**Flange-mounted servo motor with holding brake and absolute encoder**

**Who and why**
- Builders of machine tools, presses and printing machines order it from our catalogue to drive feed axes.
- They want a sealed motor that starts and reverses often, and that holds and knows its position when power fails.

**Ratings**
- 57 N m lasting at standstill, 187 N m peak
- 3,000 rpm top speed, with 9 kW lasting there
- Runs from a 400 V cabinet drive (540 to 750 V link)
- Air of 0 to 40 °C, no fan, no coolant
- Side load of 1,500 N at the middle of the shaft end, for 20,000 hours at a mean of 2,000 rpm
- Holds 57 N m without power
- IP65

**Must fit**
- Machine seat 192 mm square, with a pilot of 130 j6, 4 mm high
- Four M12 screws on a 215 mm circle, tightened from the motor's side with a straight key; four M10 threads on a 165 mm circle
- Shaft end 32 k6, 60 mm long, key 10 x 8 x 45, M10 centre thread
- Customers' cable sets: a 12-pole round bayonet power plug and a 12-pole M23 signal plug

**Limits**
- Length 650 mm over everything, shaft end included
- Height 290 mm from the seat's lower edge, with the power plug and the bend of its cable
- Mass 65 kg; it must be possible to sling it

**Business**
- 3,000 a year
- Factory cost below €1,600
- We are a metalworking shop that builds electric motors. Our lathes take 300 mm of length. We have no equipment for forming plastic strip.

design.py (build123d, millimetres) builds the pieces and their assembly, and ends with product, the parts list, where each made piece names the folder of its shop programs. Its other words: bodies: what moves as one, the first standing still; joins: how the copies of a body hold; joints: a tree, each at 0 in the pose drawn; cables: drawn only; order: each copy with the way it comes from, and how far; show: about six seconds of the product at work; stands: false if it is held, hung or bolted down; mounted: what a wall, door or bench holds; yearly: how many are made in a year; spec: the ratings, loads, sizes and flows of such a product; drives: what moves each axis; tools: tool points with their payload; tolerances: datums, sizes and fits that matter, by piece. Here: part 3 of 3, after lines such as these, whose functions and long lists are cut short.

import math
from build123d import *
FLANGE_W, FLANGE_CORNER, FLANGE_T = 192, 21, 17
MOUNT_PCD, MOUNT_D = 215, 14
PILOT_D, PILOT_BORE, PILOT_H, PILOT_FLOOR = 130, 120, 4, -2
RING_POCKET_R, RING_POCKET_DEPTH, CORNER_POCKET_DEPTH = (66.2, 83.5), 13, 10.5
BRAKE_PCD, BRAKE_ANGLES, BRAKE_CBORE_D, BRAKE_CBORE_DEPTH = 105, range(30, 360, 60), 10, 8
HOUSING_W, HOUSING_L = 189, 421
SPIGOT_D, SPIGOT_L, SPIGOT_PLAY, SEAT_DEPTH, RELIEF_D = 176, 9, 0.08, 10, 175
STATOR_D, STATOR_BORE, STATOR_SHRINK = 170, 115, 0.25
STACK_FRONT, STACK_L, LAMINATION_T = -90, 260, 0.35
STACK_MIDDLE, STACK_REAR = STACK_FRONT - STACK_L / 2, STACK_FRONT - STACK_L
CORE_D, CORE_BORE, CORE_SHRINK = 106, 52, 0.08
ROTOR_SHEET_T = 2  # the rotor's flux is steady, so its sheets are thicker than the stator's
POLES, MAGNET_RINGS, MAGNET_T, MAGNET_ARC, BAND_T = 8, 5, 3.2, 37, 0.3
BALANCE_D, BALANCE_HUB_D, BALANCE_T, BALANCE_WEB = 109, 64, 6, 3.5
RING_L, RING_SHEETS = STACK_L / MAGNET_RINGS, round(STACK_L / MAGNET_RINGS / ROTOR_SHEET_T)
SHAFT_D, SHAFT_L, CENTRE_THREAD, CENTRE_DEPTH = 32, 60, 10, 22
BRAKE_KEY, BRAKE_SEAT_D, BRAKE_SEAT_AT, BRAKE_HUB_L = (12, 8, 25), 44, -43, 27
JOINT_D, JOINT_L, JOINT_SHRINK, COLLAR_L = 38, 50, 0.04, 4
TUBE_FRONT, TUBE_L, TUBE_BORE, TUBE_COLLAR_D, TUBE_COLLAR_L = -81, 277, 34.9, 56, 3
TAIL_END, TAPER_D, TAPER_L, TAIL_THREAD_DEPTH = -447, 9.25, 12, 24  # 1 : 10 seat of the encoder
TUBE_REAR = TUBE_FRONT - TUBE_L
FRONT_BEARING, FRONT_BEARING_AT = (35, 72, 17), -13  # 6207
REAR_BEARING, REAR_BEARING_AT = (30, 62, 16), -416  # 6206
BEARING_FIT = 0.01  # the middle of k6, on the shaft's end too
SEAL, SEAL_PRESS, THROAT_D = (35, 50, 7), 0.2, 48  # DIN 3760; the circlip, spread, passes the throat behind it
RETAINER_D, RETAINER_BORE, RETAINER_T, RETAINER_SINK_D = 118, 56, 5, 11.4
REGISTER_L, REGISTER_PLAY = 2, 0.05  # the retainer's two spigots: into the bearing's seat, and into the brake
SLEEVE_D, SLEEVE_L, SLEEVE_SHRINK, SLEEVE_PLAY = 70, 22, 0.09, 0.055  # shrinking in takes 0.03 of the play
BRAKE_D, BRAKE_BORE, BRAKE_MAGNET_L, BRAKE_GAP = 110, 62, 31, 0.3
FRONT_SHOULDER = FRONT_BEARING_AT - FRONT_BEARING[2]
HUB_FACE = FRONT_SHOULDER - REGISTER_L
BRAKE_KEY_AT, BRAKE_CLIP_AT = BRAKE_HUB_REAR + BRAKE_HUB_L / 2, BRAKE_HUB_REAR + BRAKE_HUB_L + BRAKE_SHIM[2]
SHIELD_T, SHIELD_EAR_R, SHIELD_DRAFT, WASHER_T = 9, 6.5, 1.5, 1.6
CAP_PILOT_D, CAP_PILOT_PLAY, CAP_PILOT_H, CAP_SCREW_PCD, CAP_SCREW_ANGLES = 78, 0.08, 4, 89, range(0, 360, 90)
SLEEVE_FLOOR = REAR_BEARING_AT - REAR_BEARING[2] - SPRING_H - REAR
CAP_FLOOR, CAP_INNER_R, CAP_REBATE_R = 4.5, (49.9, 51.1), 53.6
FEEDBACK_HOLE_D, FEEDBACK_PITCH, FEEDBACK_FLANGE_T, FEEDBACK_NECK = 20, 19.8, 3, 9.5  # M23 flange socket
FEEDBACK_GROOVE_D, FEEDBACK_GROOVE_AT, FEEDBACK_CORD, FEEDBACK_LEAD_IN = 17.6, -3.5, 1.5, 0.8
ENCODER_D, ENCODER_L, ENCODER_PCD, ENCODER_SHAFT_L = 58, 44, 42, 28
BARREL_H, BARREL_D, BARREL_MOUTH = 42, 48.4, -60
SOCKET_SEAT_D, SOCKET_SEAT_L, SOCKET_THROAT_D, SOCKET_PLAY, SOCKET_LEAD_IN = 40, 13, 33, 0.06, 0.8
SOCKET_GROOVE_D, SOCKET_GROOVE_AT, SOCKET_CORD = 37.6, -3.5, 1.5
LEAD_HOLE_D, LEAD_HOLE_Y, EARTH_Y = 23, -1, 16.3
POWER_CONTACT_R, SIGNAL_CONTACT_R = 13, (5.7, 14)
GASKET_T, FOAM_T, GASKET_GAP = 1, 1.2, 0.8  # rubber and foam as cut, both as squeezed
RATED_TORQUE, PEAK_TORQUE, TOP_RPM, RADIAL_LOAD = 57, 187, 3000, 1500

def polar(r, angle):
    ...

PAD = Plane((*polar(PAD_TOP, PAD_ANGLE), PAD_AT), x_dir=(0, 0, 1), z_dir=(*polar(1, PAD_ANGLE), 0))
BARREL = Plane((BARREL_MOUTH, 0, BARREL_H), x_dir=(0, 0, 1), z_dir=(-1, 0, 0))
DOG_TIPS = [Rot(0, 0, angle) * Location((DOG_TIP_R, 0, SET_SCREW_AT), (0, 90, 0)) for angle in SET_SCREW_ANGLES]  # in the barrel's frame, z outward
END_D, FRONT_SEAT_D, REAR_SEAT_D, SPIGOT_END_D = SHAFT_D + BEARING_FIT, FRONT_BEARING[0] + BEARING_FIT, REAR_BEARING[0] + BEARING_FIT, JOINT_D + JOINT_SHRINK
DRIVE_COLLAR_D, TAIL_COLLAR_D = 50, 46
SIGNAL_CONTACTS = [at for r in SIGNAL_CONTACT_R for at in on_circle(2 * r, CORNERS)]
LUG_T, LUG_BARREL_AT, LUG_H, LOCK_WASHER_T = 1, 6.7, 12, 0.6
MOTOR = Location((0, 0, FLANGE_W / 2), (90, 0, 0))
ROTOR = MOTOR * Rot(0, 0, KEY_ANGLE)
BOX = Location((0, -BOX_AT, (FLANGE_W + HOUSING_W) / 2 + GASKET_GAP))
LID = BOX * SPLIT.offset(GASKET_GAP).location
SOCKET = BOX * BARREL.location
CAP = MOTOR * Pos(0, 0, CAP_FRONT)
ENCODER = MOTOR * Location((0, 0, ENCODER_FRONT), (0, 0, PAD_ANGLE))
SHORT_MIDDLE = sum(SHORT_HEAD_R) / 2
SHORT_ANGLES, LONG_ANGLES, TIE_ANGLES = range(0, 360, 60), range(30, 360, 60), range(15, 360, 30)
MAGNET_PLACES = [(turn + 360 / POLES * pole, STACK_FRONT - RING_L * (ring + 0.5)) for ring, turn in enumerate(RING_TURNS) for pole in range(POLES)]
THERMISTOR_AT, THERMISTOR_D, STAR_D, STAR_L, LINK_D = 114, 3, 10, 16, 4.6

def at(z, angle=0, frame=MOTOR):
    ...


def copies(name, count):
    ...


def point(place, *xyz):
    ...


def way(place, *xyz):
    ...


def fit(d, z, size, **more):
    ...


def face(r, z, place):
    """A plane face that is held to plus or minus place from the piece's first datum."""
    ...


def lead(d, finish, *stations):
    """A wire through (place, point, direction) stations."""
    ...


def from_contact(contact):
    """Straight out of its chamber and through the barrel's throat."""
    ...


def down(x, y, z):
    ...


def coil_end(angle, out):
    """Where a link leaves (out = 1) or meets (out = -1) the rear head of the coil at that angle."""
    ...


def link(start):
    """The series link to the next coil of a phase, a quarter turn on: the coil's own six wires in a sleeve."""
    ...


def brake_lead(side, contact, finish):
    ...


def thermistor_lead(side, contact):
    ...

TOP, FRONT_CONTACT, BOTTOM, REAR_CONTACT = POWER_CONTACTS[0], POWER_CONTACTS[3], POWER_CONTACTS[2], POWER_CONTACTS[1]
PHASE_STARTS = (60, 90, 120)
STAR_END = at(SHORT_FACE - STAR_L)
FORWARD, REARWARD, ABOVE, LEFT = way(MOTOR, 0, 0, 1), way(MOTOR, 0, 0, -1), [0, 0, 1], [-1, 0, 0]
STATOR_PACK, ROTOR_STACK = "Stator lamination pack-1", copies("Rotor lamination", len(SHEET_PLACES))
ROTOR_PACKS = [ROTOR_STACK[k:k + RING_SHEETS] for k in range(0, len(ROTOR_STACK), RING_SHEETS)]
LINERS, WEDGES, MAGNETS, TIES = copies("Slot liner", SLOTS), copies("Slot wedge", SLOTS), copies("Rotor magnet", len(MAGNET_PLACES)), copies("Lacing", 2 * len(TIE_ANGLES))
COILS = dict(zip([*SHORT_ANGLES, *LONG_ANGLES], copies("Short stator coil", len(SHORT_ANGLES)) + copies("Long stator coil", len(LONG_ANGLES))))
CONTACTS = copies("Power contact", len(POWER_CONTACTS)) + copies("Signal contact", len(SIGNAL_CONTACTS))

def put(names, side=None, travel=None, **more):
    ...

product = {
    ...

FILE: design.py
    "drives": [{"joint": "shaft", "by": ["Long stator coil-2", "Rotor band-1"], "rated": RATED_TORQUE, "peak": PEAK_TORQUE, "speed": 6 * TOP_RPM, "brake": True}],
    "tools": [{"on": "Drive shaft-1", "at": point(MOTOR, 0, 0, SHAFT_L / 2), "payload_kg": RADIAL_LOAD / 10}],
    # Supply, all from the drive in the cabinet, which holds the fuses, and whose two-channel safe torque-off is the stop circuit:
    #   inverter on a 540 to 750 V link, 36 A lasting, 125 A peak -> large contacts U, V, W -> 6 mm2 leads -> four coils in series a phase -> star point
    #   earth -> fourth large contact -> 6 mm2 lead -> lug on its own screw, on the housing's bare face
    #   brake output 24 V 1.3 A -> two small contacts -> 0.75 mm2 leads through the stator's top notch -> plug -> brake; without current it holds
    #   thermistor input 5 V 1 mA -> two small contacts -> thermistor in the rear winding head
    #   encoder supply 8 V 0.12 A, sine, cosine and data -> feedback socket -> eight-core cable for 150 C -> encoder
    "cables": [
        lead(4.5, "black PTFE", *from_contact(TOP), (BOX, (-12, -3, BARREL_H + POWER_CONTACT_R), (1, -0.1, 0)), down(6, -5, 37), down(6, -5, 0), down(6, -5, -13.6)),
        lead(4.5, "black PTFE", *from_contact(BOTTOM), (BOX, (-20, 3, BARREL_H - POWER_CONTACT_R), (1, 0.1, 0)), down(0, 5, 8), down(0, 5, -8), down(0, 5, -20.8)),
        lead(4.5, "black PTFE", *from_contact(FRONT_CONTACT), (BOX, (-28, -12, BARREL_H), (1, 0.1, 0)), down(-6, -5, 20), down(-6, -5, 0), down(-6, -5, -13.6)),
        lead(4.5, "#7fae2a PTFE", *from_contact(REAR_CONTACT), (BOX, (-16, 10, BARREL_H), (1, 0, 0)), (BOX, (4.5, 12.2, 27), (0.35, 0.2, -1)), down(LUG_BARREL_AT, EARTH_Y - 1, LUG_H - GASKET_GAP)),
        *[link(start + quarter) for start in PHASE_STARTS for quarter in (0, 90, 180)],
        *[lead(LINK_D, "white silicone", coil_end(30 * side, 1), (at(-399, 3 + 14 * side), (69, 0, 0), (0.4, -side, 0)), (STAR_END, (SHORT_MIDDLE - 1, LINK_D / 2 * side, 0), (0.4, 0, 1))) for side in (1, -1)],
        brake_lead(1, SIGNAL_CONTACTS[3], "red PTFE"), brake_lead(-1, SIGNAL_CONTACTS[2], "blue PTFE"),
        thermistor_lead(1, SIGNAL_CONTACTS[0]), thermistor_lead(-1, SIGNAL_CONTACTS[1]),
        lead(3.7, "grey silicone", *[(ENCODER, (x, 0, -ENCODER_L - 4), (1, 0, 0)) for x in (18, 22.5)], (ENCODER, (36.5, 0, -35), (0.15, 0, 1)), (CAP * PAD.location, (0, 0, -8), (0, 0, 1))),
    ],
    "order": [
        {"group": "wound stator", "steps": [
            put(STATOR_PACK), put(LINERS, FORWARD, STACK_L + 10),
            put([COILS[a] for a in SHORT_ANGLES], in_place="wound"), put([COILS[a] for a in LONG_ANGLES], in_place="wound"),
            put(WEDGES, FORWARD, STACK_L + 45),
            put("Thermistor-1", REARWARD, 20), put("Star point sleeve-1", REARWARD, 20), put(TIES, in_place="tied")]},  # then it is impregnated
        {"group": "shaft", "steps": [put("Rotor tube-1"), put("Drive shaft-1", FORWARD, JOINT_L + 5), put("Tail shaft-1", REARWARD, JOINT_L + 5)]},  # then it is welded, and ground between centres
        # Each ring's sheets are stacked on a keyed mandrel, warmed, and pushed off it onto the shaft together
        # As the strip's thickness runs, a pack takes a sheet more or fewer: it is longer than a magnet, and the core is within half a sheet of the stator's length
        *[{"group": f"rotor pack {k + 1}", "steps": [put(pack[0]), *[put(name, REARWARD, 5) for name in pack[1:]]]} for k, pack in enumerate(ROTOR_PACKS)],
        {"group": "drive end", "steps": [
            put("Front flange-1"), put("Bearing shim-1", REARWARD, 25), put(["Front bearing inner ring-1", "Front bearing outer ring-1"], REARWARD, 25),
            put("Bearing retainer-1", REARWARD, 20), put(copies("Retainer screw", 4), REARWARD, 20), put("Brake dowel-1", REARWARD, 20), put("Spigot O-ring-1", REARWARD, 60)]},
        {"group": "rotor", "steps": [
            put("@shaft"), put("Balance ring-1", REARWARD, TUBE_FRONT - TAIL_END), put("Core key-1", way(ROTOR, 1, 0, 0), 20),
            *[put(f"@rotor pack {k + 1}", REARWARD, TUBE_FRONT - TAIL_END - k * RING_L) for k in range(MAGNET_RINGS)],
            put("Balance ring-2", REARWARD, STACK_REAR - TAIL_END + 5),
            *[put(name, way(ROTOR, *polar(1, angle), 0), 20) for name, (angle, _) in zip(MAGNETS, MAGNET_PLACES)],
            put("Rotor band-1", in_place="wound"),  # then it is balanced
            put("Brake shim-1", FORWARD, 145), put("Brake key-1", way(ROTOR, 1, 0, 0), 20),
            put(["Brake magnet-1", "Brake armature-1"], FORWARD, 145), put("Brake shim-2", FORWARD, 115), put("Brake circlip-1", FORWARD, 115),
            put(["Rear bearing inner ring-1", "Rear bearing outer ring-1"], REARWARD, 40),
            # On the bench, with the brake in view: its magnet goes onto spigot and dowel, and its gap is tried with a feeler
            put("@drive end", FORWARD, 110), put(copies("Brake screw", 6), FORWARD, 50), put(copies("Sealing plug", 6), FORWARD, 15),
            put("Bearing circlip-1", FORWARD, 80), put("Shaft seal-1", FORWARD, 80),
            put("Brake plug-1", ABOVE, 15)]},  # its leads reach out of the housing, and it is plugged 60 before the rotor is home
        {"group": "rear end", "steps": [
            put("Rear shield-1"), put("Bearing sleeve-1", FORWARD, 30), put("Wave spring-1", FORWARD, 30), put("Spigot O-ring-2", FORWARD, 30)]},
        {"group": "encoder", "steps": [
            put(["Encoder-1", "Encoder shaft-1", "Encoder board-1"]), put("Torque arm-1", FORWARD, 25), put(["Torque arm screw-1", "Torque arm screw-2"], FORWARD, 25)]},
        {"group": "power socket", "steps": [put(["Power socket shell-1", "Power socket insert-1"]), put("Power socket O-ring-1", [1, 0, 0], 15)]},
        {"group": "power box", "steps": [
            put("Power box-1"), put("@power socket", LEFT, 25), *[put(name, way(SOCKET * tip, 0, 0, 1), 10) for name, tip in zip(copies("Socket set screw", 2), DOG_TIPS)]]},
        {"group": "feedback socket", "steps": [put(["Feedback socket-1", "Feedback socket sleeve-1"]), put("Feedback O-ring-1", way(CAP * PAD.location, 0, 0, -1), 10)]},
        put("Housing-1"), put("@wound stator", REARWARD, HOUSING_L), put("Grommet-1", ABOVE, 15), put("@rotor", FORWARD, HOUSING_L + 30), put(copies("Flange screw", 8), FORWARD, 40),
        put("@rear end", REARWARD, 50), put(copies("Shield washer", 4), REARWARD, 20), put(copies("Shield screw", 4), REARWARD, 40),
        put("Earth lug-1", ABOVE, 20), put("Earth lock washer-1", ABOVE, 20), put("Earth screw-1", ABOVE, 20), put("Box gasket-1", ABOVE, 20), put("@power box", ABOVE, 20), put(copies("Box screw", 4), ABOVE, 70),
        put(CONTACTS, path=[[32, 0, 0], [0, 0, 50]]), put("Lid gasket-1", way(LID, 0, 0, 1), 20), put("Box lid-1", way(LID, 0, 0, 1), 20), put(copies("Box lid screw", 2), way(LID, 0, 0, 1), 50),
        put("@encoder", REARWARD, 30), put("Encoder screw-1", REARWARD, 80), put(["Torque arm screw-3", "Torque arm screw-4"], REARWARD, 65),
        put("Encoder O-ring-1", REARWARD, 65), put("Encoder housing-1", REARWARD, 65), put(copies("Encoder housing screw", 4), REARWARD, 80),
        put("@feedback socket", way(CAP * PAD.location, 0, 0, 1), 60), put(copies("Feedback socket screw", 4), way(CAP * PAD.location, 0, 0, 1), 60),

        put("Encoder gasket-1", REARWARD, 20), put("Encoder lid-1", REARWARD, 20), put(copies("Encoder lid screw", 4), REARWARD, 20),
        put("Shaft key-1", way(ROTOR, 1, 0, 0), 20), put(copies("Eye washer", 2), ABOVE, 40), put(copies("Lifting eye", 2), ABOVE, 50),
        put("Nameplate-1", [1, 0, 0], 10), put("Hot-surface label-1", [1, 0, 0], 10), put("Hot-surface label-2", LEFT, 10),
    ],
    "show": [{"move": {"shaft": 90}, "seconds": 0.7}, {"move": {"shaft": 180}, "seconds": 0.7}, {"move": {"shaft": -180}, "seconds": 1.2},
             {"move": {"shaft": 1080}, "seconds": 2.2, "steady": True}, {"move": {"shaft": 720}, "seconds": 1.2}],
    # Sizes are drawn at the middle of their bands, so j6 and k6 stand here as js
    "tolerances": {
        "Housing": {"general": "ISO 2768-mK", "datums": [[0, SPIGOT_D / 2 + 3, 0], [SPIGOT_D / 2, 0, -SEAT_DEPTH / 2]], "features": [
            fit(SPIGOT_D, -SEAT_DEPTH / 2, "H7"), fit(SPIGOT_D, SEAT_DEPTH / 2 - HOUSING_L, "H7", position=0.04), fit(STATOR_D, -HOUSING_L / 2, "JS7", position=0.05),
            face(SPIGOT_D / 2 + 3, -HOUSING_L, 0.1)]},
        "Front flange": {"general": "ISO 2768-mK", "datums": [[RING_POCKET_R[1] + 5, 0, 0], [PILOT_D / 2, 0, PILOT_H / 2]], "features": [
            fit(PILOT_D, PILOT_H / 2, "js6"), fit(SPIGOT_D - SPIGOT_PLAY, -FLANGE_T - 1.5, "js7", position=0.05), fit(FRONT_BEARING[1], FRONT_SHOULDER + 8, "JS7", position=0.04, ra=0.8),
            fit(SEAL[1], PILOT_FLOOR - SEAL[2] / 2, "H8", position=0.05), face(FLANGE_W / 2 - 1.5, -FLANGE_T, 0.03), face(FRONT_BEARING[1] / 2 + 2, HUB_FACE, 0.03)]},
        "Rear shield": {"general": "ISO 2768-mK", "datums": [[0, SPIGOT_D / 2 + 3, 0], [(SPIGOT_D - SPIGOT_PLAY) / 2, 0, 1.5]], "features": [
            fit(SPIGOT_D - SPIGOT_PLAY, 1.5, "js7"), fit(SLEEVE_D, SLEEVE_FLOOR + SLEEVE_L / 2, "JS7", position=0.04), fit(CAP_PILOT_D - CAP_PILOT_PLAY, -SHIELD_T - CAP_PILOT_H / 2, "js8"),
            face(REAR_BEARING[1] / 2 - 3, SLEEVE_FLOOR, 0.05), face(CAP_PILOT_D / 2 - 2, -SHIELD_T - CAP_PILOT_H, 0.05)]},
        "Bearing retainer": {"general": "ISO 2768-mK", "datums": [[-BRAKE_PCD / 2, 0, 0], [(FRONT_BEARING[1] - REGISTER_PLAY) / 2, 0, -REGISTER_L / 2]], "features": [
            fit(FRONT_BEARING[1] - REGISTER_PLAY, -REGISTER_L / 2, "js7"), fit(BRAKE_BORE - REGISTER_PLAY, RETAINER_T + REGISTER_L / 2, "js7", position=0.05),
            face(FRONT_BEARING[1] / 2 - 3, -REGISTER_L, 0.02), face(BRAKE_PCD / 2, RETAINER_T, 0.02)]},
        "Bearing sleeve": {"general": "ISO 2768-mK", "features": [
            fit(SLEEVE_D + SLEEVE_SHRINK, SLEEVE_L / 2, "js6"), fit(REAR_BEARING[1] + SLEEVE_PLAY, SLEEVE_L / 2, "JS6", position=0.02, ra=0.8)]},
        # End, bearing seats, core seat and taper are ground in one holding after welding, and run true to the two bearing seats within their "position"
        "Drive shaft": {"general": "ISO 2768-mK", "datums": [[FRONT_SEAT_D / 2 + 2, 0, FRONT_SHOULDER], [FRONT_SEAT_D / 2, 0, FRONT_SHOULDER + 8]], "features": [
            fit(END_D, 6, "js6", position=0.02, ra=0.8), fit(FRONT_SEAT_D, FRONT_SHOULDER + 8, "js5", ra=0.4), fit(BRAKE_SEAT_D + 2 * BEARING_FIT, BRAKE_KEY_AT, "js6", position=0.02),
            fit(SPIGOT_END_D, TUBE_FRONT - JOINT_L / 2, "js6", position=0.02), face(DRIVE_COLLAR_D / 2 - 2, TUBE_FRONT + COLLAR_L, 0.02), face(DRIVE_COLLAR_D / 2 - 2, TUBE_FRONT, 0.05)]},
        "Rotor tube": {"general": "ISO 2768-mK", "datums": [[DRIVE_COLLAR_D / 2 - 2, 0, TUBE_FRONT], [-(CORE_BORE + CORE_SHRINK) / 2, 0, STACK_MIDDLE]], "features": [
            fit(CORE_BORE + CORE_SHRINK, STACK_MIDDLE, "js6"), fit(JOINT_D, TUBE_FRONT - JOINT_L / 2, "JS6", position=0.02), fit(JOINT_D, TUBE_REAR + JOINT_L / 2, "JS6", position=0.02),
            face(TAIL_COLLAR_D / 2 - 2, TUBE_REAR, 0.05)]},
        "Tail shaft": {"general": "ISO 2768-mK", "datums": [[TAIL_COLLAR_D / 2 - 2, 0, TUBE_REAR], [REAR_SEAT_D / 2, 0, REAR_BEARING_AT - 8]], "features": [
            fit(REAR_SEAT_D, REAR_BEARING_AT - 8, "js5", ra=0.4), fit(SPIGOT_END_D, TUBE_REAR + JOINT_L / 2, "js6", position=0.02),
            face(REAR_SEAT_D / 2 + 1.5, REAR_BEARING_AT, 0.05), face(TAPER_D, TAIL_END, 0.05)]},  # the taper runs true to 0.01, and takes its gauge to 0.1 in depth
        "Rotor lamination": {"general": "ISO 2768-mK", "features": [fit(CORE_BORE, ROTOR_SHEET_T / 2, [-0.04, 0.04])]},
        "Balance ring": {"general": "ISO 2768-mK", "features": [fit(CORE_BORE, BALANCE_T / 2, "H7")]},
        "Encoder housing": {"general": "ISO 2768-mK", "features": [fit(CAP_PILOT_D, -CAP_FLOOR / 2, "H8"), {"at": point(PAD.location, FEEDBACK_HOLE_D / 2, 0, FEEDBACK_GROOVE_AT), "size": "H8"}]},
        "Power box": {"general": "ISO 2768-mK", "features": [{"at": point(BARREL.location, SOCKET_SEAT_D / 2, 0, SOCKET_GROOVE_AT), "size": "H8"}]},
    },
    "stands": False,
    "mounted": ["Front flange-1"],
    "spec": {"grams": 55000, "ip": 65, "volts": 400, "watts": 9000, "rpm": TOP_RPM, "celsius": [0, 40], "mates": [["Front flange-1", f"PCD {MOUNT_PCD}"]],
             "loads": [{"joint": "shaft", "newton_metres": PEAK_TORQUE},
                       {"on": "Drive shaft-1", "newtons": RADIAL_LOAD, "way": [0, 0, -1], "at": point(MOTOR, 0, 0, SHAFT_L / 2)}]},
}
